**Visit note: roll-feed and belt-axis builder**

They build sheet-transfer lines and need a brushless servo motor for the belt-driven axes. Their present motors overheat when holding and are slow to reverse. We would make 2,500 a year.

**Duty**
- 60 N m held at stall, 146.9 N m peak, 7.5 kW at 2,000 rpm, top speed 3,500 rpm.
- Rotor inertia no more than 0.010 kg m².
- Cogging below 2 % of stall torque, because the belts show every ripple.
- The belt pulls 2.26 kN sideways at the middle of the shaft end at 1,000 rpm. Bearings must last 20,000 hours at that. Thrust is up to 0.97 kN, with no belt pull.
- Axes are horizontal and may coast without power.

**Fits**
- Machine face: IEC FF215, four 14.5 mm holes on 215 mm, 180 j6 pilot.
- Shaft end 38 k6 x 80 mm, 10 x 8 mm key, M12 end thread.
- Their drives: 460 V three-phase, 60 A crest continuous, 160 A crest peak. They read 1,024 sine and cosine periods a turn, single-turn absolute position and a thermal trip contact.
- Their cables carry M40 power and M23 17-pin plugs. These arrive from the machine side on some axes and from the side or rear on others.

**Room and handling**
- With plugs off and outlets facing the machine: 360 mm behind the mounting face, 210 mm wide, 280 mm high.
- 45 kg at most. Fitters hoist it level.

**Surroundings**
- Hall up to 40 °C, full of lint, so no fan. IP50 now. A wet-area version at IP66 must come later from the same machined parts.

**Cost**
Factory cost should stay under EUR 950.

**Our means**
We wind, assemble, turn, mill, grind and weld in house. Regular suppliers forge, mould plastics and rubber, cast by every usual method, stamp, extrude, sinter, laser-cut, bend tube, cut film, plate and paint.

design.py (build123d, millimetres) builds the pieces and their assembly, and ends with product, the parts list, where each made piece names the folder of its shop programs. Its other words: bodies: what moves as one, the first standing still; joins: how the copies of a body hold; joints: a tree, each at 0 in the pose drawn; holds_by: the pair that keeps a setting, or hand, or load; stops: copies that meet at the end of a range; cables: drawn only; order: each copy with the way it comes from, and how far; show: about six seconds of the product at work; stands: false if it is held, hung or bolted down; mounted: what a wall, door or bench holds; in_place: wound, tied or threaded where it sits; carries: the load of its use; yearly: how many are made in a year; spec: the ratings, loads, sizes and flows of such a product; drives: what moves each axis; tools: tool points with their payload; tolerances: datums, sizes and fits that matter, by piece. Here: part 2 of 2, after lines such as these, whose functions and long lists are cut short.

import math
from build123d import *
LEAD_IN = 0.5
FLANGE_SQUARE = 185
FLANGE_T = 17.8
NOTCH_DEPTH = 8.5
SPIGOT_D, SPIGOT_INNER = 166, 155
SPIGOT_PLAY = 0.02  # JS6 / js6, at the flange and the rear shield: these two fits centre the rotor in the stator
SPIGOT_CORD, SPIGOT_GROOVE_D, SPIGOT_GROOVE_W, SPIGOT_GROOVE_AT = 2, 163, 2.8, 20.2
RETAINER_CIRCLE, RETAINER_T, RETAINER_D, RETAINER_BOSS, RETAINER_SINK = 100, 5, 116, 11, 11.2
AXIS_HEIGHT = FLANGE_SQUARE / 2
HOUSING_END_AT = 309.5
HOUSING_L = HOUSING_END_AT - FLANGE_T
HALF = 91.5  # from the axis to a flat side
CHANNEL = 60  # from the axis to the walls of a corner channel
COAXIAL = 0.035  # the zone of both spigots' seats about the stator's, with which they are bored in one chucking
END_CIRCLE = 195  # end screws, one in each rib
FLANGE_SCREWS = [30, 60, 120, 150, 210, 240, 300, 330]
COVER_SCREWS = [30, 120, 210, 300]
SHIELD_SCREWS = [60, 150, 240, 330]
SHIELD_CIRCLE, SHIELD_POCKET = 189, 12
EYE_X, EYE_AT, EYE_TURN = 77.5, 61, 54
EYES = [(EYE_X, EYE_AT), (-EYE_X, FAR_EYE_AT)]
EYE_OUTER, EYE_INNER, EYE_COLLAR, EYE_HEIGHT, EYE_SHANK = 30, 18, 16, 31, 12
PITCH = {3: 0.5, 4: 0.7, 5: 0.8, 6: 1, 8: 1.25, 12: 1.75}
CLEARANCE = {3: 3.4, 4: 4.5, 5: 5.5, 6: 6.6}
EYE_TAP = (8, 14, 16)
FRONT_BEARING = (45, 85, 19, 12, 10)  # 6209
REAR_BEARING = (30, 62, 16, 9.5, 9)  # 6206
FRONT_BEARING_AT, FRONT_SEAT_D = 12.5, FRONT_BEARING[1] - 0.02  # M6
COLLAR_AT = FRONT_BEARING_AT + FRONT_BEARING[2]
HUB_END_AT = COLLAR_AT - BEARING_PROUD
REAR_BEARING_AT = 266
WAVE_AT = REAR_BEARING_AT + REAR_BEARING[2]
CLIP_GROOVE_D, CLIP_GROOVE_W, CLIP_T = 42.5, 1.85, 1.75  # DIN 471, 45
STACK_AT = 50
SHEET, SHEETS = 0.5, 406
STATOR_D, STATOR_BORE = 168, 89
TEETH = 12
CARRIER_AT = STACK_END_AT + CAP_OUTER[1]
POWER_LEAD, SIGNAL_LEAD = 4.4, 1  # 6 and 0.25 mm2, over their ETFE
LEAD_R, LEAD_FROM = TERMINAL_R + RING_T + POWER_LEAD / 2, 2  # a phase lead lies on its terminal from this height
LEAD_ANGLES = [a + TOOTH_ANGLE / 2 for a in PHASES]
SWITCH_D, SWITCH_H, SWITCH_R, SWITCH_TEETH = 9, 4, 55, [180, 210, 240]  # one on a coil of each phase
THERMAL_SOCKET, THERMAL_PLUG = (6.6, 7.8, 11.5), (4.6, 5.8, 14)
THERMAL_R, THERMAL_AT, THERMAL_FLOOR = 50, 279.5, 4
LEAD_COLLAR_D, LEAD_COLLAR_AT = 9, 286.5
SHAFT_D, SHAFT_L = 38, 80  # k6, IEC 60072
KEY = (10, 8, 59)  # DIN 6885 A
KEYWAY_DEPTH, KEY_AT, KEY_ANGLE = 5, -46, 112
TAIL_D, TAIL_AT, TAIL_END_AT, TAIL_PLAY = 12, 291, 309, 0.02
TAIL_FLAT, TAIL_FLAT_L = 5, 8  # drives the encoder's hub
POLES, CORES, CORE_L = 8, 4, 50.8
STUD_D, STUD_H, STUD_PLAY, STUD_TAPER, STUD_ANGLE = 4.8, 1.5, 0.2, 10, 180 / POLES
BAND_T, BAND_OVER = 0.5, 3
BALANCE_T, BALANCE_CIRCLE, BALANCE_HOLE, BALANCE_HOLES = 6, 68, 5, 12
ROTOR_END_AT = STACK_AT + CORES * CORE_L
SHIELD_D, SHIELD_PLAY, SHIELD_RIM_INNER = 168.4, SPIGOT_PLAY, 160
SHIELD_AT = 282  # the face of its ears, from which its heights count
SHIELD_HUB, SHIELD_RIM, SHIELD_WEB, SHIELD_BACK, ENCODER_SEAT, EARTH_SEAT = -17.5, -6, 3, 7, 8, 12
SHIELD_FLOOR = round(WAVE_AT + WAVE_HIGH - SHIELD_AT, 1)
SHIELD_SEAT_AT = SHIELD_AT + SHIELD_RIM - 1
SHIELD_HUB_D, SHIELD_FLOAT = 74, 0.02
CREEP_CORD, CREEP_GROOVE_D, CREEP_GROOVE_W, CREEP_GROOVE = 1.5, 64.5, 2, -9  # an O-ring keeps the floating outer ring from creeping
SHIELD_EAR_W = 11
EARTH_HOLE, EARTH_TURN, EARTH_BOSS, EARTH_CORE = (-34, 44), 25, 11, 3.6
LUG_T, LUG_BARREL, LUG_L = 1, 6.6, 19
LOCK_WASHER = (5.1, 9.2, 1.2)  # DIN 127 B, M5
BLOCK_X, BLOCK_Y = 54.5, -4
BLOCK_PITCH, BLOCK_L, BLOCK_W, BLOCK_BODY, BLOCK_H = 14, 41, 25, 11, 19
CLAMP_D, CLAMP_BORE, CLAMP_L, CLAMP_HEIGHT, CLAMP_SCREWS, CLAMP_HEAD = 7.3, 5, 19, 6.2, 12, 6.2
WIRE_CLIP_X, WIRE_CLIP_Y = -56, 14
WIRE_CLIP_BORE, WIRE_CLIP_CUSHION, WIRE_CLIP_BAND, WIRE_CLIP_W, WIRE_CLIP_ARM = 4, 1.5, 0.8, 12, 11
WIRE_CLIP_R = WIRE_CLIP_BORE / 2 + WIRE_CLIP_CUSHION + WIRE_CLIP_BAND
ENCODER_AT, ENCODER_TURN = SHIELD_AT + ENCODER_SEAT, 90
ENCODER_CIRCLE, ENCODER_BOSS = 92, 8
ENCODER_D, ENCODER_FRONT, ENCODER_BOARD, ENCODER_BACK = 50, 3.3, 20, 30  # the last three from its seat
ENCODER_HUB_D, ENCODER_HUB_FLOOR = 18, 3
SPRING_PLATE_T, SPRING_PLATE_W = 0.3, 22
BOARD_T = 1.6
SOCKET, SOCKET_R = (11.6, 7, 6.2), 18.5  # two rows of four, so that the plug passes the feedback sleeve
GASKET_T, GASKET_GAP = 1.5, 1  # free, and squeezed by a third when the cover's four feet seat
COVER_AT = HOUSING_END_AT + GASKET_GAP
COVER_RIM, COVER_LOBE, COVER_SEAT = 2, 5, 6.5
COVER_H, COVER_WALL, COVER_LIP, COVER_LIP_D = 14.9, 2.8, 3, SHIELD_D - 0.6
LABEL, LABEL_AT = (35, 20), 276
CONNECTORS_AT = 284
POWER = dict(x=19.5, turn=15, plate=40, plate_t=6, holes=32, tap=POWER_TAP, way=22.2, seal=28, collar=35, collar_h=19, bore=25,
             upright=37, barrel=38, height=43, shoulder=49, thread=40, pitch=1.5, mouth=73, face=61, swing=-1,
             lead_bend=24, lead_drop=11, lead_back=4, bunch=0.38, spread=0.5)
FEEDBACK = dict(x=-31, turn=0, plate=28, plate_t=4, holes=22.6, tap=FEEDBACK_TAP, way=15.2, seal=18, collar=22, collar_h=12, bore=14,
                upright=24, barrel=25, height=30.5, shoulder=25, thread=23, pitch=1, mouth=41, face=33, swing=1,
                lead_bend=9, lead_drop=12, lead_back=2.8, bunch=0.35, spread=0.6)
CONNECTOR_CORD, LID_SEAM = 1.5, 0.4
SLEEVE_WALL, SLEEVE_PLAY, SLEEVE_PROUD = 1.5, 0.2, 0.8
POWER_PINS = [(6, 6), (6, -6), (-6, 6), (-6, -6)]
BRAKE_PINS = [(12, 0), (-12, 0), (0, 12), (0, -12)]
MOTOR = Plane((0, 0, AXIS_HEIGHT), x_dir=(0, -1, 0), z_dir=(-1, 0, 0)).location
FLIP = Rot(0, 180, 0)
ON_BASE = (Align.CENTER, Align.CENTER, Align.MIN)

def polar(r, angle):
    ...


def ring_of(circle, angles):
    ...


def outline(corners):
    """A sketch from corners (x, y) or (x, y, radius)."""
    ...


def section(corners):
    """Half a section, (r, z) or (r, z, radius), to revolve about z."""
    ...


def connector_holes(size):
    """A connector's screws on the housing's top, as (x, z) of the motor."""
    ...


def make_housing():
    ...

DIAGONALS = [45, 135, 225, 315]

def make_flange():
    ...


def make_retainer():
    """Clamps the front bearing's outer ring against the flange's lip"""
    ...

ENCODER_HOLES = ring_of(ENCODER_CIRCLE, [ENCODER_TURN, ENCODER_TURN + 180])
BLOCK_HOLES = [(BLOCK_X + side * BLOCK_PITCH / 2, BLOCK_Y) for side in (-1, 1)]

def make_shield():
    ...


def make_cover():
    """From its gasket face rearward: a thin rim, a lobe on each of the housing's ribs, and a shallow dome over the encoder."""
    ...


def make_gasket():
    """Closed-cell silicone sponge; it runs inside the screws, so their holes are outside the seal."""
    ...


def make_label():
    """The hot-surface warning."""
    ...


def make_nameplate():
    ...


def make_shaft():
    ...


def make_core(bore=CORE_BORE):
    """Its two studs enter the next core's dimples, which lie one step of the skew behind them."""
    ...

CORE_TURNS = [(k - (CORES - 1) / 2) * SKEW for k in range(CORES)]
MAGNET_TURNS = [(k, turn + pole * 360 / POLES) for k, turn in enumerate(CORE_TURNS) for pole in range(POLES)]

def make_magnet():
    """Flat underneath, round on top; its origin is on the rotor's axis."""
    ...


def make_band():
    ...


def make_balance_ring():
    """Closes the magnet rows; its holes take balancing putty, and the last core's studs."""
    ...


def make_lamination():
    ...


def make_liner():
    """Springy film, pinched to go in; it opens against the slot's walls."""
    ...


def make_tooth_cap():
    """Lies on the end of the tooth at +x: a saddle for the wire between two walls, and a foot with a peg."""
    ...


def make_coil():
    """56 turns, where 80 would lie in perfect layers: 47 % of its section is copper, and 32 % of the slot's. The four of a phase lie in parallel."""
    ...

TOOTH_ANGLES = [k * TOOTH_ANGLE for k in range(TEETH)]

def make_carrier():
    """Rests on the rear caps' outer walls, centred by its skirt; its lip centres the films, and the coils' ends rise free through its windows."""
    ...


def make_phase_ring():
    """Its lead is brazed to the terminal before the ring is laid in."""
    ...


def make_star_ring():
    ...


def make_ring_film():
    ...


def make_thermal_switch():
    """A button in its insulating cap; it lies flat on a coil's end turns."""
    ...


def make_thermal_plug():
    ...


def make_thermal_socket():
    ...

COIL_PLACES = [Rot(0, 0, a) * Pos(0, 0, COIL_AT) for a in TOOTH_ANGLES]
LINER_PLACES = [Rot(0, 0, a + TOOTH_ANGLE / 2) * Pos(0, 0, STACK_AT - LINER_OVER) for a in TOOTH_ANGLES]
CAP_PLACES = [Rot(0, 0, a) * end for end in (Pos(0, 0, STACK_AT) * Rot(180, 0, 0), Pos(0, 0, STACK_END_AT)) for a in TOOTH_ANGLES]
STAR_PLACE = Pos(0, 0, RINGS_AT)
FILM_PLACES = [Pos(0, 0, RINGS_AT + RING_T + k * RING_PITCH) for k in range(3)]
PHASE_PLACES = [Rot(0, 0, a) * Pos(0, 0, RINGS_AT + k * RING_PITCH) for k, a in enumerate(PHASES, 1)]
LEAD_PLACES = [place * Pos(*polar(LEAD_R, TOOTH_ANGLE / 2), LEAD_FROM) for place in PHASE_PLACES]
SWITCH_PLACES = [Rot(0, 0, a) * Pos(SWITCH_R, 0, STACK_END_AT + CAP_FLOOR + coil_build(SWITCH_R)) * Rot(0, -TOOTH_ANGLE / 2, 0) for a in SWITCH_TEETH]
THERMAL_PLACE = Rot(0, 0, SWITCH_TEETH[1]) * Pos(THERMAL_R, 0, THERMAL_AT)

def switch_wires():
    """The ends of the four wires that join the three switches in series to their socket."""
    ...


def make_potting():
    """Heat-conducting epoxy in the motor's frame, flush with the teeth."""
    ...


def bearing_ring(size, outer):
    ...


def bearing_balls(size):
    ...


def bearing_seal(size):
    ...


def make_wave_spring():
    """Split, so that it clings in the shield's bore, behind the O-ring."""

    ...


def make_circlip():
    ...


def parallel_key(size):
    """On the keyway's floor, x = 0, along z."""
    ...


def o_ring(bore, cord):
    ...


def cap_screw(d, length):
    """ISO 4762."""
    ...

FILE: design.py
def button_screw(d, length):
    """ISO 7380."""
    head, height, key = {3: (5.7, 1.65, 2), 5: (9.5, 2.75, 3)}[d]
    with BuildPart() as screw:
        revolve(section([(0, -length), (0.4 * d, -length), (d / 2, 0.1 * d - length), (d / 2, 0), (head / 2, 0), (head / 2, 0.2 * height),
                         (0.38 * head, 0.75 * height, 0.5 * d), (0.24 * head, height), (0, height)]), Axis.Z)
        with BuildSketch(Plane.XY.offset(height)):
            RegularPolygon(key / 2, 6, major_radius=False)
        extrude(amount=-0.6 * height, mode=Mode.SUBTRACT)
    return screw.part


def countersunk_screw(d, length):
    """ISO 10642, from the top of its head."""
    head, key = 2.24 * d, 0.6 * d
    with BuildPart() as screw:
        revolve(section([(0, -length), (0.4 * d, -length), (d / 2, 0.1 * d - length), (d / 2, (d - head) / 2), (head / 2, 0), (0, 0)]), Axis.Z)
        with BuildSketch():
            RegularPolygon(key / 2, 6, major_radius=False)
        extrude(amount=-0.45 * d, mode=Mode.SUBTRACT)
    return screw.part


def make_eye_bolt():
    wire, d = (EYE_OUTER - EYE_INNER) / 2, EYE_TAP[0]
    with BuildPart() as eye:
        revolve(section([(0, -EYE_SHANK), (d / 2 - 0.8, -EYE_SHANK), (d / 2, 0.8 - EYE_SHANK), (d / 2, 0), (EYE_COLLAR / 2, 0),
                         (EYE_COLLAR / 2, 3.5, 1.2), (2, 6), (0, 6)]), Axis.Z)
        with Locations(Location((0, 0, EYE_HEIGHT - EYE_OUTER / 2), (90, 0, 0))):
            Torus(EYE_OUTER / 2 - wire / 2, wire / 2)
    return eye.part


def make_lock_washer():
    bore, outside, thick = LOCK_WASHER
    with BuildPart() as washer:
        with BuildSketch():
            Circle(outside / 2)
            Circle(bore / 2, mode=Mode.SUBTRACT)
            Rectangle(outside, 0.6, align=(Align.MIN, Align.CENTER), mode=Mode.SUBTRACT)
        extrude(amount=thick)
    return washer.part


def lead_sleeve(size):
    """Lines a lead way, in the connector's frame; its inner end follows the bore and stands over the metal's edge"""
    outer = (size["way"] - SLEEVE_PLAY) / 2
    with BuildPart() as sleeve:
        with BuildSketch():
            Circle(outer)
            Circle(outer - SLEEVE_WALL, mode=Mode.SUBTRACT)
        extrude(amount=-HALF / 3)
        with Locations((0, size["x"], -HALF)):
            Cylinder(SHIELD_D / 2 - SLEEVE_PROUD, 4 * outer, rotation=(0, 90, 0), mode=Mode.SUBTRACT)
    return sleeve.part


# The terminal block's parts stand on its foot, z = 0; the row runs along x and the leads along y.
BLOCK_POLES = [-BLOCK_PITCH, 0, BLOCK_PITCH]
CLAMP_SCREW_SPOTS = [(x, side * CLAMP_SCREWS / 2) for x in BLOCK_POLES for side in (-1, 1)]


def make_block_body():
    """Shrouds its clamps and their screws"""
    with BuildPart() as body:
        with BuildSketch():
            RectangleRounded(BLOCK_L, BLOCK_W, 2)
        extrude(amount=BLOCK_BODY)
        with Locations(*CLAMP_SCREW_SPOTS):
            Cylinder(CLAMP_HEAD / 2 + 1.6, BLOCK_H, align=ON_BASE)
            with Locations((0, 0, CLAMP_HEIGHT)):
                Cylinder(CLAMP_HEAD / 2 + 0.2, BLOCK_H, align=ON_BASE, mode=Mode.SUBTRACT)
        with Locations(*[(x, 0, CLAMP_HEIGHT) for x in BLOCK_POLES]):
            Cylinder(CLAMP_D / 2, BLOCK_W, rotation=(90, 0, 0), mode=Mode.SUBTRACT)
        with GridLocations(BLOCK_PITCH, 0, 2, 1):
            Hole(CLEARANCE[3] / 2)
    return body.part


def make_block_clamp():
    with BuildPart() as clamp:
        Cylinder(CLAMP_D / 2, CLAMP_L, rotation=(90, 0, 0))
        Cylinder(CLAMP_BORE / 2, CLAMP_L, rotation=(90, 0, 0), mode=Mode.SUBTRACT)
        with GridLocations(0, CLAMP_SCREWS, 1, 2):
            Cylinder(2, CLAMP_D, align=ON_BASE, mode=Mode.SUBTRACT)
    return clamp.part


def make_block_screw():
    """From the clamp's axis, turned down on a lead's ferrule."""
    with BuildPart() as screw:
        revolve(section([(0, 1.6), (2, 1.6), (2, 6.5), (CLAMP_HEAD / 2, 6.5), (CLAMP_HEAD / 2, 9), (0, 9)]), Axis.Z)
        with Locations((0, 0, 9)):
            Box(CLAMP_HEAD, 1, 2.4, mode=Mode.SUBTRACT)
    return screw.part


def make_wire_clip():
    """A P-clip, closed; the wires run along y above x = 0, and the screw is at -x"""
    with BuildPart() as clip:
        with BuildSketch():
            with Locations((-WIRE_CLIP_ARM, 0)):
                Circle(WIRE_CLIP_W / 2)
                Rectangle(WIRE_CLIP_ARM, WIRE_CLIP_W, align=(Align.MIN, Align.CENTER))
                Circle(5.3 / 2, mode=Mode.SUBTRACT)
        extrude(amount=2 * WIRE_CLIP_BAND)
        with Locations(Location((0, 0, WIRE_CLIP_R), (90, 0, 0))):
            Cylinder(WIRE_CLIP_R, WIRE_CLIP_W)
            Cylinder(WIRE_CLIP_R - WIRE_CLIP_BAND, WIRE_CLIP_W, mode=Mode.SUBTRACT)
    return clip.part


def make_wire_clip_cushion():
    with BuildPart() as cushion:
        with Locations(Location((0, 0, WIRE_CLIP_R), (90, 0, 0))):
            Cylinder(WIRE_CLIP_R - WIRE_CLIP_BAND, WIRE_CLIP_W + 2)
            Cylinder(WIRE_CLIP_BORE / 2, WIRE_CLIP_W + 2, mode=Mode.SUBTRACT)
    return cushion.part


def make_earth_lug():
    with BuildPart() as lug:
        with BuildSketch():
            with Locations((3, 0)):
                SlotCenterToCenter(6, 10)
            Circle(5.3 / 2, mode=Mode.SUBTRACT)
        extrude(amount=LUG_T)
        with BuildSketch(Plane.YZ.offset(8)):
            with Locations((0, LUG_BARREL / 2 + 0.1)):
                Circle(LUG_BARREL / 2)
                Circle(LUG_BARREL / 2 - LUG_T, mode=Mode.SUBTRACT)
        extrude(amount=LUG_L - 8)
    return lug.part


# The encoder's parts stand on its seat, z = 0.
def make_encoder_spring():
    """Stops the body from turning, but yields to run-out and growth; the slots let its zero be set."""
    t, knee, tip, top = SPRING_PLATE_T, ENCODER_D / 2 + 7, ENCODER_CIRCLE / 2 + 5, ENCODER_FRONT
    half = [(knee - t, top - t), (knee - t, 0), (tip, 0), (tip, t), (knee, t), (knee, top)]
    with BuildPart() as spring:
        extrude(section(half + [(-x, z) for x, z in half[::-1]]), amount=SPRING_PLATE_W / 2, both=True)
        with BuildSketch(Plane.XY.offset(top)):
            Circle(ENCODER_D / 2 - 3)
        extrude(amount=-t)
        Hole(ENCODER_HUB_D / 2 + 4)
        with BuildSketch():
            for angle in (0, 180):
                SlotArc(Edge.make_circle(ENCODER_CIRCLE / 2, start_angle=-10, end_angle=10), 3.2, rotation=angle)
        extrude(amount=t, mode=Mode.SUBTRACT)
    return spring.part


def make_encoder_body():
    r, hub = ENCODER_D / 2, ENCODER_HUB_D / 2 + 0.05
    with BuildPart() as body:
        revolve(section([(hub, ENCODER_FRONT), (r, ENCODER_FRONT, 0.8), (r, ENCODER_BOARD), (r - 3, ENCODER_BOARD), (r - 3, ENCODER_BOARD - 6), (hub, ENCODER_BOARD - 6)]), Axis.Z)
    return body.part


def make_encoder_hub():
    hub, end = ENCODER_HUB_D / 2, TAIL_END_AT - ENCODER_AT
    with BuildPart() as part:
        revolve(section([(TAIL_D / 2, 2.5), (TAIL_D / 2 + LEAD_IN, 2), (hub, 2), (hub, ENCODER_BACK - 2), (5, ENCODER_BACK - 2), (5, end + ENCODER_HUB_FLOOR),
                         (CLEARANCE[5] / 2, end + ENCODER_HUB_FLOOR), (CLEARANCE[5] / 2, end), (TAIL_D / 2, end)]), Axis.Z)
        with Locations((TAIL_FLAT + TAIL_PLAY, 0, end)):
            Box(2, TAIL_D * 2 / 3, TAIL_FLAT_L - 1, align=(Align.MIN, Align.CENTER, Align.MAX))
    return part.part


def make_encoder_disc():
    with BuildPart() as disc:
        with BuildSketch(Plane.XY.offset(ENCODER_BOARD - 3)):
            Circle(ENCODER_D / 2 - 4.5)
            Circle(ENCODER_HUB_D / 2, mode=Mode.SUBTRACT)
        extrude(amount=1)
    return disc.part


def make_encoder_board():
    top = ENCODER_BOARD + BOARD_T
    with BuildPart() as board:
        with BuildSketch(Plane.XY.offset(ENCODER_BOARD)):
            Circle(ENCODER_D / 2 - 1.2)
            Circle(ENCODER_HUB_D / 2 + 1, mode=Mode.SUBTRACT)
        extrude(amount=BOARD_T)
        with Locations((0, 0, top)), PolarLocations(16.5, 3, 195, 225):
            Box(7, 7, 1.2, align=ON_BASE)  # opto array, controller and line driver
    return board.part


def make_encoder_socket():
    width, deep, high = SOCKET
    with BuildPart() as socket:
        with Locations((0, SOCKET_R, ENCODER_BOARD + BOARD_T)):
            Box(width, deep, high, align=ON_BASE)
            with Locations((0, 1, high / 2)):
                Box(width - 2, deep, high - 1.6, mode=Mode.SUBTRACT)
            with Locations((0, 1, high)):
                Box(3, deep, 2, mode=Mode.SUBTRACT)  # keyway
    return socket.part


def make_encoder_plug():
    width, deep, high = SOCKET
    with BuildPart() as plug:
        with Locations((0, SOCKET_R + 3.5, ENCODER_BOARD + BOARD_T + high / 2)):
            Box(width - 2, deep + 5, high - 1.6)
            with Locations((0, 0, 1)):
                Box(2.8, deep + 5, high - 2)  # key
    return plug.part


def make_encoder_cap():
    r = ENCODER_D / 2
    with BuildPart() as cap:
        revolve(section([(r, ENCODER_BOARD), (r, ENCODER_BACK, 1.5), (5.5, ENCODER_BACK), (5.5, ENCODER_BACK - 1.2), (r - 1.1, ENCODER_BACK - 1.2), (r - 1.1, ENCODER_BOARD)]), Axis.Z)
        with Locations((0, r, ENCODER_BOARD)):
            Box(SOCKET[0] + 2, 12, SOCKET[2] + BOARD_T + 0.5, align=ON_BASE, mode=Mode.SUBTRACT)
    return cap.part


# A connector's parts stand on the housing's top, z = 0, with the mouth toward +x.
def along_nose(size):
    return Pos(0, 0, size["height"]) * Rot(0, 90, 0)


def connector_base(size):
    """The square flange, its collar, and the neck on which the elbow swivels half a turn."""
    bore, collar, top = size["bore"] / 2, size["collar"] / 2, size["collar_h"]
    neck, screw = bore + 1.5, size["tap"][0]
    reach, rise = size["holes"] / math.sqrt(2) - collar + 0.35 * screw, top - size["plate_t"] - 1
    with BuildPart() as relief:
        revolve(section([(0, 0), (reach, 0), (reach, rise / 2), (reach - 0.35 * screw - 0.2, rise), (0, rise)]), Axis.Z)
    with BuildPart() as base:
        with BuildSketch():
            RectangleRounded(size["plate"], size["plate"], screw * 0.7)
        extrude(amount=size["plate_t"])
        chamfer(base.faces().sort_by(Axis.Z)[-1].edges(), 0.5)
        revolve(section([(0, 1), (collar, 1), (collar, top - 0.4), (collar - 0.4, top), (neck, top), (neck, top + 2), (neck + 1, top + 2),
                         (neck + 1, top + 4), (0, top + 4)]), Axis.Z)
        Hole(bore)
        with GridLocations(size["holes"], size["holes"], 2, 2):
            Hole(screw / 2 + 0.15)
            # the collar is scalloped over each screw
            add(Pos(0, 0, size["plate_t"]) * relief.part, mode=Mode.SUBTRACT)
        with BuildSketch():
            Circle(size["seal"] / 2 + 2.2)
            Circle(size["seal"] / 2, mode=Mode.SUBTRACT)
        extrude(amount=CONNECTOR_CORD - 0.35, mode=Mode.SUBTRACT)
        # the stop peg
        with Locations(Rot(0, 0, size["swing"] * 90) * Pos(neck + 0.6, 0, top)):
            Box(1.6, 2, 1.5, align=ON_BASE)
    return base.part


def connector_elbow(size):
    upright, barrel, high, foot, bore = size["upright"] / 2, size["barrel"] / 2, size["height"], size["collar_h"], size["bore"] / 2
    neck, k = bore + 1.55, size["barrel"] / POWER["barrel"]
    top, cheek = high + barrel, barrel - 0.3
    bosses = [(20 * k, side * (barrel - 1), high + 5 * k) for side in (-1, 1)]
    with BuildPart() as elbow:
        # the upright, mitred into the barrel at its back
        revolve(section([(0, foot), (upright - 0.8, foot), (upright - 0.8, foot + 2.5 * k), (upright, foot + 3.2 * k), (upright, top, 6 * k), (0, top)]), Axis.Z)
        extrude(Plane.YZ * outline([(-cheek, foot), (cheek, foot), (cheek, top - 0.3, cheek - 0.1), (-cheek, top - 0.3, cheek - 0.1)]),
                amount=barrel, both=True, mode=Mode.INTERSECT)
        revolve(along_nose(size) * section([(0, -upright + 1), (barrel, -upright + 1, upright - 1.2), (barrel, size["shoulder"]), (0, size["shoulder"])]),
                Axis((0, 0, high), (1, 0, 0)))
        # the seam of the elbow's lid, round the back from boss to boss
        with BuildSketch(Plane.XY.offset(high - 3 * k)):
            with Locations((bosses[0][0], 0)):
                Rectangle(3 * barrel, 3 * barrel, align=(Align.MAX, Align.CENTER))
            Circle(upright - LID_SEAM, mode=Mode.SUBTRACT)
            Rectangle(2 * barrel, 2 * (upright - LID_SEAM), align=(Align.MIN, Align.CENTER), mode=Mode.SUBTRACT)
        extrude(amount=LID_SEAM, mode=Mode.SUBTRACT)
        # three small screws hold the elbow's lid: one on a boss at each side, one at the back
        for x, y, z in bosses:
            revolve(Pos(x, y, z) * section([(0, -20 * k), (4.5 * k, -20 * k, 4 * k), (4.5 * k, 0, 0.5 * k), (0, 0)]), Axis((x, y, z), (0, 0, 1)))
        for x, y, z in [*bosses, (-11.5 * k, 0, top - 4 * k)]:
            with Locations((x, y, z)):
                Cylinder(3.4 * k, barrel, align=ON_BASE, mode=Mode.SUBTRACT)
                Cylinder(2.7 * k, 2 * k, align=ON_BASE)
            with BuildSketch(Plane((x, y, z + 2 * k))):
                RegularPolygon(1.4 * k, 6)
            extrude(amount=-1.5 * k, mode=Mode.SUBTRACT)
        # the way for the leads, the swivel's seat and the half-turn track of the stop peg
        revolve(section([(0, foot), (neck, foot), (neck, foot + 1.95), (neck + 1, foot + 1.95), (neck + 1, foot + 4.05), (bore, foot + 4.05),
                         (bore, high + bore, bore - 2), (0, high + bore)]), Axis.Z, mode=Mode.SUBTRACT)
        with Locations(along_nose(size)):
            Cylinder(bore + 2, size["shoulder"], align=ON_BASE, mode=Mode.SUBTRACT)
        with BuildSketch(Plane.XY.offset(foot)):
            Circle(neck + 1.6)
            with Locations((upright - 1, 0)):
                Rectangle(2 * upright, 2 * upright, mode=Mode.INTERSECT)
        extrude(amount=1.6, mode=Mode.SUBTRACT)
    return elbow.part


def connector_nose(size):
    """Along z from the swivel's axis: collar, sealing bead, and three flats for quick-lock plugs."""
    r, start, end, pitch = size["thread"] / 2, size["shoulder"], size["mouth"], size["pitch"]
    k, root, crests = (end - start) / 24, r - 0.15 * pitch, []
    for n in range(7):
        z = end - 2.5 * k - (7 - n) * pitch
        crests += [(root, z), (r, z + pitch / 2)]
    with BuildPart() as nose:
        revolve(section([(r - 2, start), (r + 0.8, start), (r + 0.8, start + 1.5 * k), (r - 0.5, start + 2.5 * k), (r - 0.5, start + 7 * k), (r + 0.4, start + 8 * k),
                         (r + 0.4, start + 9 * k), (root, start + 9.6 * k), *crests, (root, end - 2.5 * k), (r - 0.7, end - 2 * k),
                         (r - 0.7, end - 0.3), (r - 1, end), (r - 2, end)]), Axis.Z)
        with Locations((0, 0, start + 9.6 * k)), PolarLocations(r + 0.5, 3, 225):
            Box(2, r, end - start, align=ON_BASE, mode=Mode.SUBTRACT)
    return nose.part


def feedback_pins():
    """Positions 1 to 17 of the M23 insert."""
    return [*ring_of(13.4, [360 * k / 11 for k in range(11)]), *ring_of(7.2, range(0, 360, 72)), (0, 0)]


def connector_insert(size, pins):
    """A shrouded face with a key and two guide ribs; pins is a list of (x, y, diameter)."""
    r = size["thread"] / 2 - 2
    with BuildPart() as insert:
        revolve(section([(0, size["shoulder"]), (r, size["shoulder"]), (r, size["mouth"] - 0.3), (r - 1, size["mouth"] - 0.3), (r - 1.3, size["face"]), (0, size["face"])]), Axis.Z)
        with Locations((-r + 1.3, 0, size["face"])):
            Box(1.6, 2, size["mouth"] - size["face"] - 2, align=ON_BASE)
        with Locations((0, 0, size["face"])), PolarLocations(r - 1.2, 2, 90):
            Box(1.2, 0.8, size["mouth"] - size["face"] - 1, align=ON_BASE)
        for x, y, d in pins:
            with Locations((x, y, size["face"])):
                Hole(d / 2, size["face"])
    return insert.part


def contact(size, d):
    """A pin with its crimp barrel behind the insert."""
    tip = size["face"] + 0.6 * (size["mouth"] - size["face"])
    with BuildPart() as pin:
        revolve(section([(0, size["shoulder"] - 6), (d / 2 + 0.2, size["shoulder"] - 6), (d / 2 + 0.2, size["shoulder"]), (d / 2, size["shoulder"]),
                         (d / 2, tip, 0.4 * d), (0, tip)]), Axis.Z)
    return pin.part


def on_top(size):
    """A connector's base in the product: upright, +x toward the shaft end."""
    return Pos(-CONNECTORS_AT, -size["x"], AXIS_HEIGHT + HALF)


def swivelled(size):
    return on_top(size) * Rot(0, 0, size["swing"] * size["turn"])


def nose_of(size):
    return swivelled(size) * along_nose(size)


def at(z, x=0, y=0):
    return MOTOR * Pos(x, y, z)


ROTOR = MOTOR * Rot(0, 0, KEY_ANGLE)
ENCODER = at(ENCODER_AT) * Rot(0, 0, ENCODER_TURN)
EARTH = at(SHIELD_AT + EARTH_SEAT, *EARTH_HOLE) * Rot(0, 0, EARTH_TURN)
BLOCK = at(ENCODER_AT, BLOCK_X, BLOCK_Y)
WIRE_CLIP = at(SHIELD_AT + EARTH_SEAT, WIRE_CLIP_X, WIRE_CLIP_Y)
THERMAL_PLUG_PLACE = MOTOR * THERMAL_PLACE * Pos(0, 0, THERMAL_FLOOR)

if __name__ == "__main__":
    lamination, liner, tooth_cap, coil, core, magnet = make_lamination(), make_liner(), make_tooth_cap(), make_coil(), make_core(), make_magnet()
    phase_ring, ring_film, balance_ring, thermal_switch = make_phase_ring(), make_ring_film(), make_balance_ring(), make_thermal_switch()
    block_clamp, block_screw, eye_bolt = make_block_clamp(), make_block_screw(), make_eye_bolt()
    front_seal, rear_seal = bearing_seal(FRONT_BEARING), bearing_seal(REAR_BEARING)
    power_pin, spare_pin, signal_pin = contact(POWER, 3.6), contact(POWER, 2), contact(FEEDBACK, 1)
    m6x25, m6x20, m5x16, m4x12 = cap_screw(6, 25), cap_screw(6, 20), cap_screw(5, 16), cap_screw(4, 12)
    m3x16, m3x10, sunk_m5, button_m3 = cap_screw(3, 16), cap_screw(3, 10), countersunk_screw(5, 16), button_screw(3, 6)
    seated = Pos(0, 0, CONNECTOR_CORD / 2 - 0.175)
    assembly = Compound(children=[
        at(FLANGE_T) * make_housing(),  # Housing-1
        MOTOR * make_flange(),  # Flange-1
        at(SPIGOT_GROOVE_AT + SPIGOT_GROOVE_W / 2) * o_ring(SPIGOT_GROOVE_D, SPIGOT_CORD),  # Flange O-ring-1
        *[at(NOTCH_DEPTH, x, y) * FLIP * m6x25 for x, y in ring_of(END_CIRCLE, FLANGE_SCREWS)],  # Flange screw
        at(FRONT_BEARING_AT) * bearing_ring(FRONT_BEARING, outer=True),  # Front bearing outer ring-1
        at(FRONT_BEARING_AT) * bearing_ring(FRONT_BEARING, outer=False),  # Front bearing inner ring-1
        at(FRONT_BEARING_AT) * bearing_balls(FRONT_BEARING),  # Front bearing balls-1
        *[side * front_seal for side in (at(FRONT_BEARING_AT), at(COLLAR_AT) * FLIP)],  # Front bearing seal
        at(COLLAR_AT) * make_retainer(),  # Bearing retainer-1
        *[at(COLLAR_AT + RETAINER_T, x, y) * sunk_m5 for x, y in ring_of(RETAINER_CIRCLE, DIAGONALS)],  # Retainer screw
        ROTOR * make_shaft(),  # Shaft-1
        ROTOR * Pos(SHAFT_D / 2 - KEYWAY_DEPTH, 0, KEY_AT) * parallel_key(KEY),  # Shaft key-1
        ROTOR * Pos(0, 0, FRONT_BEARING_AT - CLIP_T) * make_circlip(),  # Circlip-1
        *[ROTOR * Rot(0, 0, turn) * Pos(0, 0, STACK_AT + k * CORE_L) * core for k, turn in enumerate(CORE_TURNS)],  # Rotor core
        *[ROTOR * Rot(0, 0, turn) * Pos(0, 0, STACK_AT + (k + 0.5) * CORE_L) * magnet for k, turn in MAGNET_TURNS],  # Magnet
        *[ROTOR * Rot(0, 0, CORE_TURNS[-1] + STUD_ANGLE) * Pos(0, 0, z) * balance_ring for z in (STACK_AT - BALANCE_T, ROTOR_END_AT)],  # Balance ring
        ROTOR * Pos(0, 0, STACK_AT - BAND_OVER) * make_band(),  # Retaining band-1
        at(REAR_BEARING_AT) * bearing_ring(REAR_BEARING, outer=True),  # Rear bearing outer ring-1
        at(REAR_BEARING_AT) * bearing_ring(REAR_BEARING, outer=False),  # Rear bearing inner ring-1
        at(REAR_BEARING_AT) * bearing_balls(REAR_BEARING),  # Rear bearing balls-1
        *[side * rear_seal for side in (at(REAR_BEARING_AT), at(WAVE_AT) * FLIP)],  # Rear bearing seal
        at(WAVE_AT) * make_wave_spring(),  # Wave spring-1
        *[at(STACK_AT + k * SHEET) * lamination for k in range(SHEETS)],  # Lamination
        *[MOTOR * place * liner for place in LINER_PLACES],  # Slot liner
        *[MOTOR * place * tooth_cap for place in CAP_PLACES],  # Tooth cap
        *[MOTOR * place * coil for place in COIL_PLACES],  # Coil
        at(CARRIER_AT) * make_carrier(),  # Ring carrier-1
        *[MOTOR * place * phase_ring for place in PHASE_PLACES],  # Phase ring
        *[MOTOR * place * ring_film for place in FILM_PLACES],  # Ring film
        MOTOR * STAR_PLACE * make_star_ring(),  # Star ring-1
        *[MOTOR * place * thermal_switch for place in SWITCH_PLACES],  # Thermal switch
        MOTOR * make_potting(),  # Potting-1
        MOTOR * THERMAL_PLACE * make_thermal_socket(),  # Thermal socket-1
        THERMAL_PLUG_PLACE * make_thermal_plug(),  # Thermal plug-1
        at(SHIELD_AT) * make_shield(),  # Rear shield-1
        at(SHIELD_AT + CREEP_GROOVE + CREEP_GROOVE_W / 2) * o_ring(REAR_BEARING[1], CREEP_CORD),  # Bearing O-ring-1
        *[at(SHIELD_AT + SHIELD_BACK, x, y) * m5x16 for x, y in ring_of(SHIELD_CIRCLE, SHIELD_SCREWS)],  # Shield screw
        EARTH * make_earth_lug(),  # Earth lug-1
        EARTH * Pos(0, 0, LUG_T) * make_lock_washer(),  # Earth washer-1
        EARTH * Pos(0, 0, LUG_T + LOCK_WASHER[2]) * cap_screw(5, 10),  # Earth screw-1
        BLOCK * make_block_body(),  # Terminal block body-1
        *[BLOCK * Pos(x, 0, CLAMP_HEIGHT) * block_clamp for x in BLOCK_POLES],  # Terminal clamp
        *[BLOCK * Pos(x, y, CLAMP_HEIGHT) * block_screw for x, y in CLAMP_SCREW_SPOTS],  # Terminal clamp screw
        *[at(ENCODER_AT + BLOCK_BODY, x, y) * m3x16 for x, y in BLOCK_HOLES],  # Terminal block screw
        WIRE_CLIP * make_wire_clip(),  # Wire clip-1
        WIRE_CLIP * make_wire_clip_cushion(),  # Wire clip cushion-1
        WIRE_CLIP * Pos(-WIRE_CLIP_ARM, 0, 2 * WIRE_CLIP_BAND) * button_screw(5, 10),  # Wire clip screw-1
        ENCODER * make_encoder_spring(),  # Encoder spring plate-1
        ENCODER * make_encoder_body(),  # Encoder body-1
        ROTOR * Pos(0, 0, ENCODER_AT) * make_encoder_hub(),  # Encoder hub-1
        ENCODER * make_encoder_disc(),  # Encoder disc-1
        ENCODER * make_encoder_board(),  # Encoder board-1
        ENCODER * make_encoder_socket(),  # Encoder socket-1
        ENCODER * make_encoder_cap(),  # Encoder cap-1
        ENCODER * make_encoder_plug(),  # Encoder plug-1
        at(TAIL_END_AT + ENCODER_HUB_FLOOR) * cap_screw(5, 12),  # Encoder centre screw-1
        *[at(ENCODER_AT + SPRING_PLATE_T, x, y) * button_m3 for x, y in ENCODER_HOLES],  # Encoder tab screw
        at(HOUSING_END_AT - (GASKET_T - GASKET_GAP) / 2) * make_gasket(),  # Cover gasket-1
        at(COVER_AT) * make_cover(),  # Rear cover-1
        *[at(COVER_AT + COVER_SEAT, x, y) * m6x20 for x, y in ring_of(END_CIRCLE, COVER_SCREWS)],  # Cover screw
        at(COVER_AT + COVER_H) * make_nameplate(),  # Nameplate-1
        Location((-LABEL_AT, -HALF, AXIS_HEIGHT), (90, 0, 0)) * make_label(),  # Warning label-1
        *[Location((-z, -x, AXIS_HEIGHT + CHANNEL), (0, 0, -EYE_TURN)) * eye_bolt for x, z in EYES],  # Lifting eye
        on_top(POWER) * lead_sleeve(POWER),  # Power lead sleeve-1
        on_top(FEEDBACK) * lead_sleeve(FEEDBACK),  # Feedback lead sleeve-1
        on_top(POWER) * seated * o_ring(POWER["seal"], CONNECTOR_CORD),  # Power connector O-ring-1
        on_top(POWER) * connector_base(POWER),  # Power connector base-1
        swivelled(POWER) * connector_elbow(POWER),  # Power connector elbow-1
        nose_of(POWER) * connector_nose(POWER),  # Power connector nose-1
        nose_of(POWER) * connector_insert(POWER, [(*p, 3.6) for p in POWER_PINS] + [(*p, 2) for p in BRAKE_PINS]),  # Power connector insert-1
        *[nose_of(POWER) * Pos(*p) * power_pin for p in POWER_PINS],  # Power contact
        *[nose_of(POWER) * Pos(*p) * spare_pin for p in BRAKE_PINS],  # Spare contact
        *[Pos(-z, -x, AXIS_HEIGHT + HALF + POWER["plate_t"]) * m4x12 for x, z in connector_holes(POWER)],  # Power connector screw
        on_top(FEEDBACK) * seated * o_ring(FEEDBACK["seal"], CONNECTOR_CORD),  # Feedback connector O-ring-1
        on_top(FEEDBACK) * connector_base(FEEDBACK),  # Feedback connector base-1

        swivelled(FEEDBACK) * connector_elbow(FEEDBACK),  # Feedback connector elbow-1
        nose_of(FEEDBACK) * connector_nose(FEEDBACK),  # Feedback connector nose-1
        nose_of(FEEDBACK) * connector_insert(FEEDBACK, [(*p, 1) for p in feedback_pins()]),  # Feedback connector insert-1
        *[nose_of(FEEDBACK) * Pos(*p) * signal_pin for p in feedback_pins()],  # Signal contact
        *[Pos(-z, -x, AXIS_HEIGHT + HALF + FEEDBACK["plate_t"]) * m3x10 for x, z in connector_holes(FEEDBACK)],  # Feedback connector screw
    ])


def copies(name, count):
    return [f"{name}-{k}" for k in range(1, count + 1)]


def waypoint(body, frame, point, way):
    """A cable's point and direction, given in a frame of the product."""
    here, ahead = (frame * Pos(*point)).position, (frame * Pos(Vector(*point) + Vector(*way).normalized())).position
    return [body, [round(v, 2) for v in here], [round(v, 3) for v in ahead - here]]


def through_connector(size, body, pin):
    """Up through the housing's wall and the swivel, round the elbow, and into the crimp barrel of the contact at "pin"."""
    x, y = pin[0] * size["spread"], pin[1] * size["spread"]
    level = size["height"] - pin[0]
    bend = size["lead_bend"] - x
    return [waypoint("stator", on_top(size), (pin[0] * size["bunch"] - size["lead_back"], pin[1] * size["bunch"], -size["lead_drop"]), (0, 0, 1)),
            waypoint(body, swivelled(size), (x, y, level - bend), (0, 0, 1)),
            waypoint(body, swivelled(size), (x + bend * (1 - math.sqrt(0.5)), (y + pin[1]) / 2, level - bend * (1 - math.sqrt(0.5))), (1, 0, 1)),
            waypoint(body, swivelled(size), (size["shoulder"] - 6, pin[1], level), (1, 0, 0))]


def route(*points):
    """Waypoints in the motor's frame, each as (point, direction)."""
    return [waypoint("stator", MOTOR, point, way) for point, way in points]


def power_lead(colour, *through):
    return {"d": POWER_LEAD, "finish": f"{colour} plastic", "through": list(through)}


def winding_lead(k, heading):
    """From a phase ring's terminal out of the potting, through the shield's window, and into its clamp from below."""
    collar, bend = at(LEAD_COLLAR_AT, *polar(LEAD_R, LEAD_ANGLES[k])) * Rot(0, 0, heading), 3.5 * POWER_LEAD
    return power_lead(PHASE_COLOURS[k], waypoint("stator", MOTOR * LEAD_PLACES[k], (0, 0, 0), (0, 0, 1)),
                      *(waypoint("stator", collar * Pos(bend, 0, 0) * Rot(0, turn, 0), (-bend, 0, 0), (0, 0, 1)) for turn in (0, 45, 90)),
                      *(waypoint("stator", BLOCK, (BLOCK_POLES[k], along, CLAMP_HEIGHT), (0, 1, 0)) for along in (-BLOCK_W / 2, 1 - CLAMP_L / 2)))


def supply_lead(k, pin, *bow):
    """From a clamp's upper end to the power connector. Its bow takes up the elbow's swing, and lets the connector be lifted."""
    return power_lead(PHASE_COLOURS[k], *(waypoint("stator", BLOCK, (BLOCK_POLES[k], along, CLAMP_HEIGHT), (0, 1, 0)) for along in (CLAMP_L / 2 - 1, BLOCK_W / 2)),
                      *route(*bow), *through_connector(POWER, "power elbow", pin))


def signal_lead(k, colour, position, start):
    """From its plug through the clip, and up the shield's far side to the feedback connector."""
    x, z = [*ring_of(WIRE_CLIP_BORE - SIGNAL_LEAD, range(0, 360, 45)), *ring_of(SIGNAL_LEAD, (0, 180))][k]
    return {"d": SIGNAL_LEAD, "finish": f"{colour} plastic", "through": [
        *start, *(waypoint("stator", WIRE_CLIP, (x, side * (WIRE_CLIP_W / 2 + 1), WIRE_CLIP_R + z), (0, 1, 0)) for side in (-1, 1)),
        *route(((x - 43, 58, z + 297), (0.6, 0.8, -0.15))), *through_connector(FEEDBACK, "feedback elbow", feedback_pins()[position - 1])]}


def from_encoder(k):
    x, z = 3 - 2 * (k % 4), ENCODER_BOARD + BOARD_T + SOCKET[2] / 2 + 1 - 2 * (k // 4)
    return [waypoint("stator", ENCODER, (x, SOCKET_R + SOCKET[1] + 2.5, z), (0, 1, 0)), waypoint("stator", ENCODER, (0.6 * x - 7, 46, z - 8), (-0.3, 1, -1))]


def from_thermal_plug(y):
    return [waypoint("stator", THERMAL_PLUG_PLACE, (0, y, THERMAL_PLUG[2]), (0, 0, 1)), *route(((y - 48, -16, 305), (-0.5, 1, 0)))]


def made(folder, material, finish, **more):
    return {"folder": folder, "material": material, "finish": finish, **more}


def bought(name, material, finish, grams, **more):
    return {"bought": name, "material": material, "finish": finish, "grams": grams, **more}


FRONT_UNIT = "deep-groove ball bearing 6209-2RS C3, 45 x 85 x 19, 32.5 kN, FKM seals and polyurea grease to 160 C"
REAR_UNIT = "deep-groove ball bearing 6206-2RS C3, 30 x 62 x 16, 19.5 kN, FKM seals and polyurea grease to 160 C"
ENCODER_UNIT = "optical single-turn absolute encoder, 1024 sine periods and serial channel, 7 to 12 V, blind hollow shaft 12 with a flat"
POWER_UNIT = "M40 power connector, right-angle, swivels 180 degrees on a friction ring, 8 pins, 630 V 75 A"
FEEDBACK_UNIT = "M23 signal connector, right-angle, swivels 180 degrees on a friction ring, 17 pins, 125 V 7 A"
BLOCK_UNIT = "ceramic terminal block, 3 poles, 10 mm2, 690 V, 57 A, to 250 C"
CLIP_UNIT = "P-clip 4 mm, band 12 wide, silicone-lined steel, M5"
BLACK = "#1d1d20 paint"
PHASE_COLOURS = ["brown", "black", "blue"]

LAMINATIONS, COILS, CAPS, LINERS = copies("Lamination", SHEETS), copies("Coil", TEETH), copies("Tooth cap", 2 * TEETH), copies("Slot liner", TEETH)
MAGNETS, ROTOR_CORES, SWITCHES = copies("Magnet", CORES * POLES), copies("Rotor core", CORES), copies("Thermal switch", 3)
FRONT_BEARING_PARTS = ["Front bearing outer ring-1", "Front bearing inner ring-1", "Front bearing balls-1", *copies("Front bearing seal", 2)]
REAR_BEARING_PARTS = ["Rear bearing outer ring-1", "Rear bearing inner ring-1", "Rear bearing balls-1", *copies("Rear bearing seal", 2)]
ENCODER_PARTS = [f"Encoder {part}-1" for part in ("spring plate", "body", "hub", "disc", "board", "socket", "cap")]
BLOCK_PARTS = ["Terminal block body-1", *copies("Terminal clamp", 3), *copies("Terminal clamp screw", 6)]
POWER_ELBOW = [*(f"Power connector {part}-1" for part in ("elbow", "nose", "insert")), *copies("Power contact", 4), *copies("Spare contact", 4)]
FEEDBACK_ELBOW = [*(f"Feedback connector {part}-1" for part in ("elbow", "nose", "insert")), *copies("Signal contact", 17)]
FRONT, REAR, ABOVE = [1, 0, 0], [-1, 0, 0], [0, 0, 1]
FLANGE_LANDS = [[(SPIGOT_D - SPIGOT_PLAY) / 2, 0, z] for z in (HUB_END_AT - 2, SPIGOT_GROOVE_AT - 1)]  # the spigot, on both sides of its O-ring
SHIELD_LAND = [(SHIELD_D - SHIELD_PLAY) / 2, 0, SHIELD_RIM / 2]


def put(names, way, travel):
    return {"put": [names] if isinstance(names, str) else names, "from": way, "travel": travel}


def outward(angle):
    """The product's direction for an angle about the shaft."""
    x, y = polar(1, angle)
    return [0, round(-x, 5), round(y, 5)]


product = {
    "name": "Brushless servo motor, frame 215, 60 N m",
    "yearly": 2500,
    "pieces": {
        "Housing": made("housing", "aluminium 6063-T6", BLACK),
        "Flange": made("flange", "aluminium A356", BLACK, inside="aluminium"),  # the whole front face and the pilot are bare
        "Rear shield": made("rear_shield", "aluminium A380", "aluminium"),
        "Rear cover": made("rear_cover", "aluminium A380", BLACK),
        "Cover gasket": made("cover_gasket", "foam", "dark grey rubber"),
        "Bearing retainer": made("bearing_retainer", "steel C45", "zinc steel"),
        "Shaft": made("shaft", "steel C45", "bright steel"),
        "Rotor core": made("rotor_core", "sintered steel", "steel"),
        "Balance ring": made("balance_ring", "aluminium 6061-T6", "aluminium"),
        "Lamination": made("lamination", "electrical steel M400-50A", "steel"),
        "Slot liner": made("slot_liner", "PPSU", "#e8dfc0 plastic", flexible=True),
        "Tooth cap": made("tooth_cap", "PPS-GF40", "#30302c plastic"),
        "Ring carrier": made("ring_carrier", "PPS-GF40", "#30302c plastic"),
        "Phase ring": made("phase_ring", "copper", "copper"),
        "Star ring": made("star_ring", "copper", "copper"),
        "Ring film": made("ring_film", "PPSU", "#e8dfc0 plastic"),
        "Warning label": made("warning_label", "PET", "white plastic"),
        "Nameplate": made("nameplate", "PET", "#c4c6c8 plastic"),
        "Coil": bought("enamelled copper winding wire 1.4, class H, 56 turns, 460 V 9 A", "copper", "copper", 365),
        "Potting": bought("heat-conducting two-part epoxy resin, class H", "epoxy resin", "#5a5148 plastic", 1225),
        "Magnet": bought("neodymium motor magnet N42UH, 28 x 5 x 50.6, R43", "neodymium", "nickel", 45),
        "Retaining band": bought("aramid cord, wet-wound in epoxy", "aramid in epoxy", "#c9a83a plastic", 38),
        "Thermal switch": bought("bimetal thermal switch 9 x 4, 155 C, opens when hot, 2 A, cap insulated for 4 kV", "PPS", "white plastic", 1),
        "Thermal socket": bought("keyed socket, 2 pins, pitch 2, 2 A, to 155 C", "PPS", "white plastic", 0.6),
        "Thermal plug": bought("keyed crimp plug, 2 pins, pitch 2, 2 A, to 155 C", "PPS", "white plastic", 0.5),
        "Front bearing outer ring": bought(FRONT_UNIT, "bearing steel 100Cr6", "bright steel", 205),
        "Front bearing inner ring": bought(FRONT_UNIT, "bearing steel 100Cr6", "bright steel", 135),
        "Front bearing balls": bought(FRONT_UNIT, "bearing steel 100Cr6", "bright steel", 75),
        "Front bearing seal": bought(FRONT_UNIT, "steel faced with FKM", "black rubber", 5),
        "Rear bearing outer ring": bought(REAR_UNIT, "bearing steel 100Cr6", "bright steel", 100),
        "Rear bearing inner ring": bought(REAR_UNIT, "bearing steel 100Cr6", "bright steel", 60),
        "Rear bearing balls": bought(REAR_UNIT, "bearing steel 100Cr6", "bright steel", 35),
        "Rear bearing seal": bought(REAR_UNIT, "steel faced with FKM", "black rubber", 3),
        "Wave spring": bought("split wave spring washer for a 62 bore, 62 x 52.6 x 0.7, 5.5 high when free, 120 N at 2.8", "spring steel", "bright steel", 4.6),
        "Circlip": bought("shaft circlip DIN 471 45 x 1.75, groove 42.5 x 1.85", "spring steel", "bright steel", 7.2),
        "Shaft key": bought("parallel key DIN6885 A 10 x 8 x 59, steel C45", "steel C45", "bright steel", 35),
        "Encoder spring plate": bought(ENCODER_UNIT, "stainless spring steel 301", "bright steel", 5),
        "Encoder body": bought(ENCODER_UNIT, "aluminium", "aluminium", 70),
        "Encoder hub": bought(ENCODER_UNIT, "stainless steel", "bright steel", 32),
        "Encoder disc": bought(ENCODER_UNIT, "glass", "clear", 3),
        "Encoder board": bought(ENCODER_UNIT, "FR4", "#1f5c33 plastic", 7),
        "Encoder socket": bought(ENCODER_UNIT, "PA6", "white plastic", 1),
        "Encoder cap": bought(ENCODER_UNIT, "PPS", "black plastic", 6),
        "Encoder plug": bought("keyed crimp plug, 2 x 4 pins, pitch 2, 2 A", "PA6", "white plastic", 1),
        "Earth lug": bought("tubular cable lug for 6 mm2, hole 5.3", "tinned copper", "tin", 3),
        "Earth washer": bought("spring lock washer M5, DIN 127 B, 5.1 x 9.2 x 1.2", "zinc steel", "zinc steel", 0.4),
        "Terminal block body": bought(BLOCK_UNIT, "steatite ceramic", "white plastic", 26),
        "Terminal clamp": bought(BLOCK_UNIT, "brass", "nickel", 3.4),
        "Terminal clamp screw": bought(BLOCK_UNIT, "zinc steel", "zinc steel", 1),
        "Wire clip": bought(CLIP_UNIT, "zinc steel", "zinc steel", 3.9),
        "Wire clip cushion": bought(CLIP_UNIT, "silicone", "black rubber", 0.5),
        "Power lead sleeve": bought("fluororubber tube 22 x 19, cut to the wall", "rubber FKM", "black rubber", 1.9),
        "Feedback lead sleeve": bought("fluororubber tube 15 x 12, cut to the wall", "rubber FKM", "black rubber", 1.5),
        "Power connector base": bought(POWER_UNIT, "zinc", BLACK, 75),
        "Power connector elbow": bought(POWER_UNIT, "zinc", BLACK, 240),
        "Power connector nose": bought(POWER_UNIT, "brass", "nickel", 40),
        "Power connector insert": bought(POWER_UNIT, "PA6-GF30 V0", "#c8413a plastic", 18),
        "Power contact": bought(POWER_UNIT, "brass", "gold", 2.5),
        "Spare contact": bought(POWER_UNIT, "brass", "gold", 0.8),
        "Feedback connector base": bought(FEEDBACK_UNIT, "zinc", BLACK, 25),
        "Feedback connector elbow": bought(FEEDBACK_UNIT, "zinc", BLACK, 65),
        "Feedback connector nose": bought(FEEDBACK_UNIT, "brass", "nickel", 15),
        "Feedback connector insert": bought(FEEDBACK_UNIT, "PA6-GF30 V0", "#dfe6d2 plastic", 3),
        "Signal contact": bought(FEEDBACK_UNIT, "brass", "gold", 0.15),
        "Lifting eye": bought("eye bolt M8 x 12, ring 30 x 18, 80 kg", "forged steel C15E", BLACK, 27,
                              threads=[{"male": True, "d": EYE_TAP[0], "pitch": PITCH[8], "from": [0, 0, -EYE_SHANK], "to": [0, 0, 0]}]),
        "Flange O-ring": {"bought": "ORING 163x2", "material": "rubber FKM"},
        "Bearing O-ring": {"bought": "ORING 62x1.5", "material": "rubber FKM"},
        "Power connector O-ring": {"bought": "ORING 28x1.5", "material": "rubber FKM"},
        "Feedback connector O-ring": {"bought": "ORING 18x1.5", "material": "rubber FKM"},
        "Flange screw": {"bought": "ISO4762 M6x25", "finish": "blackened steel"},
        "Cover screw": {"bought": "ISO4762 M6x20", "finish": "blackened steel"},
        "Shield screw": {"bought": "ISO4762 M5x16"},
        "Earth screw": {"bought": "ISO4762 M5x10"},
        "Encoder centre screw": {"bought": "ISO4762 M5x12"},
        "Power connector screw": {"bought": "ISO4762 M4x12", "finish": "blackened steel"},
        "Feedback connector screw": {"bought": "ISO4762 M3x10", "finish": "blackened steel"},
        "Terminal block screw": {"bought": "ISO4762 M3x16"},
        "Retainer screw": {"bought": "ISO10642 M5x16"},
        "Wire clip screw": {"bought": "ISO7380 M5x10"},
        "Encoder tab screw": {"bought": "ISO7380 M3x6"},
    },
    "bodies": {
        "stator": ["Housing-1"],
        "rotor": ["Shaft-1", "Shaft key-1", "Circlip-1", *ROTOR_CORES, *MAGNETS, *copies("Balance ring", 2), "Retaining band-1",
                  "Front bearing inner ring-1", "Rear bearing inner ring-1", "Encoder hub-1", "Encoder disc-1", "Encoder centre screw-1"],
        "power elbow": POWER_ELBOW,
        "feedback elbow": FEEDBACK_ELBOW,
    },
    "joins": [
        *([a, b, "glue"] for a, b in zip(LAMINATIONS, LAMINATIONS[1:])),  # bonding varnish, baked under pressure
        *([name, "Housing-1", "press"] for name in LAMINATIONS),
        *([COILS[k % TEETH], cap, "tie"] for k, cap in enumerate(CAPS)),
        *([coil, f"Phase ring-{(k + 1) % 3 + 1}", "solder"] for k, coil in enumerate(COILS)),  # brazed at the forks' tips with resistance tongs
        *([coil, "Star ring-1", "solder"] for coil in COILS),
        *([switch, COILS[TOOTH_ANGLES.index(angle)], "glue"] for switch, angle in zip(SWITCHES, SWITCH_TEETH)),
        *([name, "Potting-1", "glue"] for name in ["Housing-1", *COILS, *LINERS, "Ring carrier-1", *copies("Ring film", 3), "Thermal socket-1"]),
        *([name, "Shaft-1", "press"] for name in [*ROTOR_CORES, "Front bearing inner ring-1", "Rear bearing inner ring-1", "Shaft key-1"]),
        *([f"Balance ring-{k}", name, "glue"] for k, core in ((1, ROTOR_CORES[0]), (2, ROTOR_CORES[-1])) for name in (core, "Shaft-1")),
        *([magnet, ROTOR_CORES[k // POLES], "glue"] for k, magnet in enumerate(MAGNETS)),
        *(["Retaining band-1", name, "glue"] for name in copies("Balance ring", 2)),  # and to every magnet between them
        ["Front bearing outer ring-1", "Flange-1", "press"],  # the retainer's clamp holds it when hot
        ["Rear bearing outer ring-1", "Bearing O-ring-1", "press"],  # it can't turn, but slides along as the housing grows
        ["Bearing O-ring-1", "Rear shield-1", "press"],
        ["Circlip-1", "Shaft-1", "snap"],
        *([f"{name} plug-1", f"{name} socket-1", "press"] for name in ("Encoder", "Thermal")),  # each plug's own latch holds it
        *([f"{name} lead sleeve-1", "Housing-1", "glue"] for name in ("Power", "Feedback")),
        ["Warning label-1", "Housing-1", "glue"],
        ["Nameplate-1", "Rear cover-1", "glue"],
    ],
    "joints": [
        {"name": "shaft", "type": "hinge", "on": "stator", "moves": "rotor", "at": [-FRONT_BEARING_AT, 0, AXIS_HEIGHT], "axis": FRONT},
        {"name": "power swivel", "type": "hinge", "on": "stator", "moves": "power elbow", "at": list(on_top(POWER).position), "axis": ABOVE,
         "range": [POWER["turn"] - 180, POWER["turn"]], "holds_by": ["Power connector base-1", "Power connector elbow-1"]},
        {"name": "feedback swivel", "type": "hinge", "on": "stator", "moves": "feedback elbow", "at": list(on_top(FEEDBACK).position), "axis": ABOVE,
         "range": [0, 180], "holds_by": ["Feedback connector base-1", "Feedback connector elbow-1"]},
    ],
    "stops": [
        *({"joint": "power swivel", "at": end, "between": ["Power connector elbow-1", "Power connector base-1"]} for end in (POWER["turn"] - 180, POWER["turn"])),
        *({"joint": "feedback swivel", "at": end, "between": ["Feedback connector elbow-1", "Feedback connector base-1"]} for end in (0, 180)),
    ],
    # 56 turns, four coils in parallel and the skewed magnets, hot, give 61 N m at 51 A crest for 430 W in the copper, and 148 N m at 140 A.
    # Cold, they give 392 V between lines at 3500 rpm.
    "drives": [{"joint": "shaft", "by": ["Coil-1", "Magnet-1"], "rated": 60, "peak": 146.9, "speed": 3500 * 6, "brake": False}],
    "tools": [{"on": "Shaft-1", "at": [SHAFT_L / 2, 0, AXIS_HEIGHT], "payload_kg": 230}],
    "carries": [{"on": ["Shaft-1"], "newtons": 2260}],
    # Power: three phases from the drive in its cabinet, 460 V, 51 A crest at stall and 140 A crest at peak. M40 contacts U, V, W (75 A rms) ->
    #   6 mm2 leads with ferrules -> terminal block (57 A) -> 6 mm2 leads -> phase rings -> four coils each -> star ring.
    #   The earth contact's lead ends under its own screw on the rear shield. The four small contacts are spare, since no brake is fitted.
    # Encoder: 9 V, 0.1 A from the drive on M23 contacts 11 and 12; sine on 1 and 2, cosine on 3 and 4, data on 5 and 6; all through the keyed plug.
    # Thermal switches: three in series, through their keyed plug and M23 contacts 13 and 14 to the drive's trip input.
    #   Fuses, overload trip, safe torque-off and the stop button are the drive's.
    # Earth: from the shield through its bare ears to the housing, on through masked faces to flange and cover, and through their screws to the connectors.
    # Nothing live is bare behind the shield, and the clipped signal wires keep 40 from the phase leads. Both harnesses drop in ready-made.
    "cables": [
        *(winding_lead(k, heading) for k, heading in enumerate((25, 50, 55))),
        supply_lead(0, (6, 6), ((31, 36, 298), (-0.55, 0.83, 0)), ((19, 59, 293), (-0.25, 0.9, -0.4))),
        supply_lead(1, (6, -6), ((45, 37, 299), (-0.6, 0.8, 0)), ((27, 59, 293.5), (-0.45, 0.8, -0.42))),
        supply_lead(2, (-6, -6), ((60, 38, 300), (-0.62, 0.78, 0.05)), ((34, 59, 298.5), (-0.75, 0.62, -0.25))),
        power_lead("#7fae2e", waypoint("stator", EARTH, (LUG_L, 0, LUG_BARREL / 2), (1, 0, 0)), *route(((7, 61, 297), (0.82, 0.5, -0.22))),
                   *through_connector(POWER, "power elbow", (-6, 6))),
        *(signal_lead(k, colour, position, from_encoder(k))
          for k, (position, colour) in enumerate([(1, "black"), (2, "white"), (3, "red"), (4, "white"), (5, "green"), (6, "white"), (11, "orange"), (12, "grey")])),
        signal_lead(8, "blue", 13, from_thermal_plug(1)),
        signal_lead(9, "blue", 14, from_thermal_plug(-1)),
        *({"d": SIGNAL_LEAD, "finish": "blue plastic", "through": route((a, b - a), (b, b - a))} for a, b in switch_wires()),
    ],
    "order": [
        {"put": LAMINATIONS[:1]},
        *(put(name, REAR, 2) for name in LAMINATIONS[1:]),
        put(LINERS, REAR, 210),
        put(CAPS[:TEETH], FRONT, 10),
        put(CAPS[TEETH:], REAR, 10),
        {"put": COILS, "in_place": "wound"},
        put(SWITCHES, REAR, 25),
        put("Ring carrier-1", REAR, 20),
        put("Star ring-1", REAR, 30),
        *(put(name, REAR, 30) for k in (1, 2, 3) for name in (f"Ring film-{k}", f"Phase ring-{k}")),
        put("Housing-1", FRONT, 280),  # heated, and lowered over the stator on its mandrel
        {"put": ["Potting-1"], "in_place": "poured"},
        put("Thermal socket-1", REAR, 35),  # it stands in the potting's mould
        {"group": "shield", "steps": [{"put": ["Rear shield-1"]}, put("Wave spring-1", FRONT, 25), put("Bearing O-ring-1", FRONT, 15)]},
        # The shrink leaves the housing's mouths a little oval, so it is at 60 C when the shield and the flange go in.
        put("@shield", REAR, 55),
        put(copies("Shield screw", 4), REAR, 50),
        {"group": "flange", "steps": [
            {"put": ["Flange-1"]},
            put(FRONT_BEARING_PARTS, REAR, 25),
            put("Bearing retainer-1", REAR, 10),
            put(copies("Retainer screw", 4), REAR, 20),
            put("Flange O-ring-1", REAR, 15),
        ]},
        {"group": "rotor", "steps": [
            {"put": ["Shaft-1"]},
            put("Balance ring-1", REAR, 270),
            *(put(name, REAR, 265) for name in ROTOR_CORES),
            put("Balance ring-2", REAR, 60),
            *(put(name, outward(KEY_ANGLE + turn), 10) for name, (_, turn) in zip(MAGNETS, MAGNET_TURNS)),
            {"put": ["Retaining band-1"], "in_place": "wound"},
            put(REAR_BEARING_PARTS, REAR, 50),
            put("@flange", FRONT, 120),
            put("Circlip-1", FRONT, 95),
        ]},
        # The magnets pull sideways, so the rotor is led at both ends: by a mandrel, screwed to its tail, that runs in the shield's guide,
        # and by four long pins, screwed into the housing, on which the flange slides.
        put("@rotor", FRONT, 295),
        put(copies("Flange screw", 8), FRONT, 30),
        put(BLOCK_PARTS, REAR, 25),
        put(copies("Terminal block screw", 2), REAR, 30),
        put("Earth lug-1", REAR, 25),
        put("Earth washer-1", REAR, 25),
        put("Earth screw-1", REAR, 35),
        put(ENCODER_PARTS, REAR, 30),
        put("Encoder centre screw-1", REAR, 25),
        put(copies("Encoder tab screw", 2), REAR, 35),
        put(["Power lead sleeve-1", "Feedback lead sleeve-1"], ABOVE, 25),
        put(["Power connector O-ring-1", "Feedback connector O-ring-1"], ABOVE, 5),
        put(["Feedback connector base-1", *FEEDBACK_ELBOW], ABOVE, 10),
        put(copies("Feedback connector screw", 4)[1::2], ABOVE, 50),
        {"put": copies("Feedback connector screw", 4)[::2], "path": [[0, 0, 10.5], [50, 0, 0]]},
        put(["Power connector base-1", *POWER_ELBOW], ABOVE, 50),
        put(copies("Power connector screw", 4)[1::2], ABOVE, 70),
        {"put": ["Power connector screw-1"], "path": [[0, 0, 13], [80, 0, 0]]},
        {"put": ["Power connector screw-3"], "path": [[0, 0, 13], [0, -50, 0]]},
        {"put": ["Encoder plug-1"], "path": [[10 * v for v in outward(90 + ENCODER_TURN)], [-15, 0, 0]]},
        put("Thermal plug-1", REAR, 30),
        put(["Wire clip-1", "Wire clip cushion-1"], REAR, 20),
        put("Wire clip screw-1", REAR, 30),
        put("Cover gasket-1", REAR, 10),
        put("Rear cover-1", REAR, 15),
        put(copies("Cover screw", 4), REAR, 25),
        put("Nameplate-1", REAR, 5),
        put("Warning label-1", [0, -1, 0], 5),
        put(copies("Lifting eye", 2), ABOVE, 35),
        put("Shaft key-1", outward(KEY_ANGLE), 10),
    ],
    "show": [
        {"move": {"shaft": 90}, "seconds": 0.6}, {"move": {"shaft": 180}, "seconds": 0.6}, {"move": {"shaft": 360}, "seconds": 0.8},
        {"move": {"shaft": 0}, "seconds": 1.2}, {"move": {"shaft": 1080}, "seconds": 3, "steady": True},
    ],
    "tolerances": {
        "Housing": {"datums": [[0, HALF - 2, 0], [STATOR_D / 2, 0, HOUSING_L / 2]],
                    "features": [{"at": [d / 2, 0, z - FLANGE_T], "size": "JS6", "position": COAXIAL}
                                 for d, z in ((SPIGOT_D, HUB_END_AT), (SHIELD_D, SHIELD_SEAT_AT + 2))]},
        "Flange": {"datums": [[0, HALF - 2, FLANGE_T], FLANGE_LANDS[0]],
                   "features": [*({"at": land, "size": "js6"} for land in FLANGE_LANDS),
                                {"at": [FRONT_SEAT_D / 2, 0, HUB_END_AT - 2], "size": "JS6"}]},
        "Rear shield": {"datums": [[*polar(SHIELD_CIRCLE / 2 - SHIELD_EAR_W / 2, SHIELD_SCREWS[0]), 0], SHIELD_LAND],
                        "features": [{"at": SHIELD_LAND, "size": "js6"},
                                     *({"at": [(REAR_BEARING[1] + SHIELD_FLOAT) / 2, 0, z], "size": "H6"} for z in (SHIELD_HUB + 2, SHIELD_FLOOR - 2))]},
    },
    "stands": False,
    "mounted": ["Flange-1"],
    "spec": {
        "size": [405.4, FLANGE_SQUARE, 246.5], "grams": 40000, "volts": 460, "watts": 7500, "ip": 50,
        "mates": [["Flange-1", "PCD 215"], ["Shaft-1", "M12"]],
        "loads": [{"joint": "shaft", "newton_metres": 146.9}, {"on": "Shaft-1", "newtons": 970, "way": REAR, "at": [SHAFT_L, 0, AXIS_HEIGHT]}],
    },
}
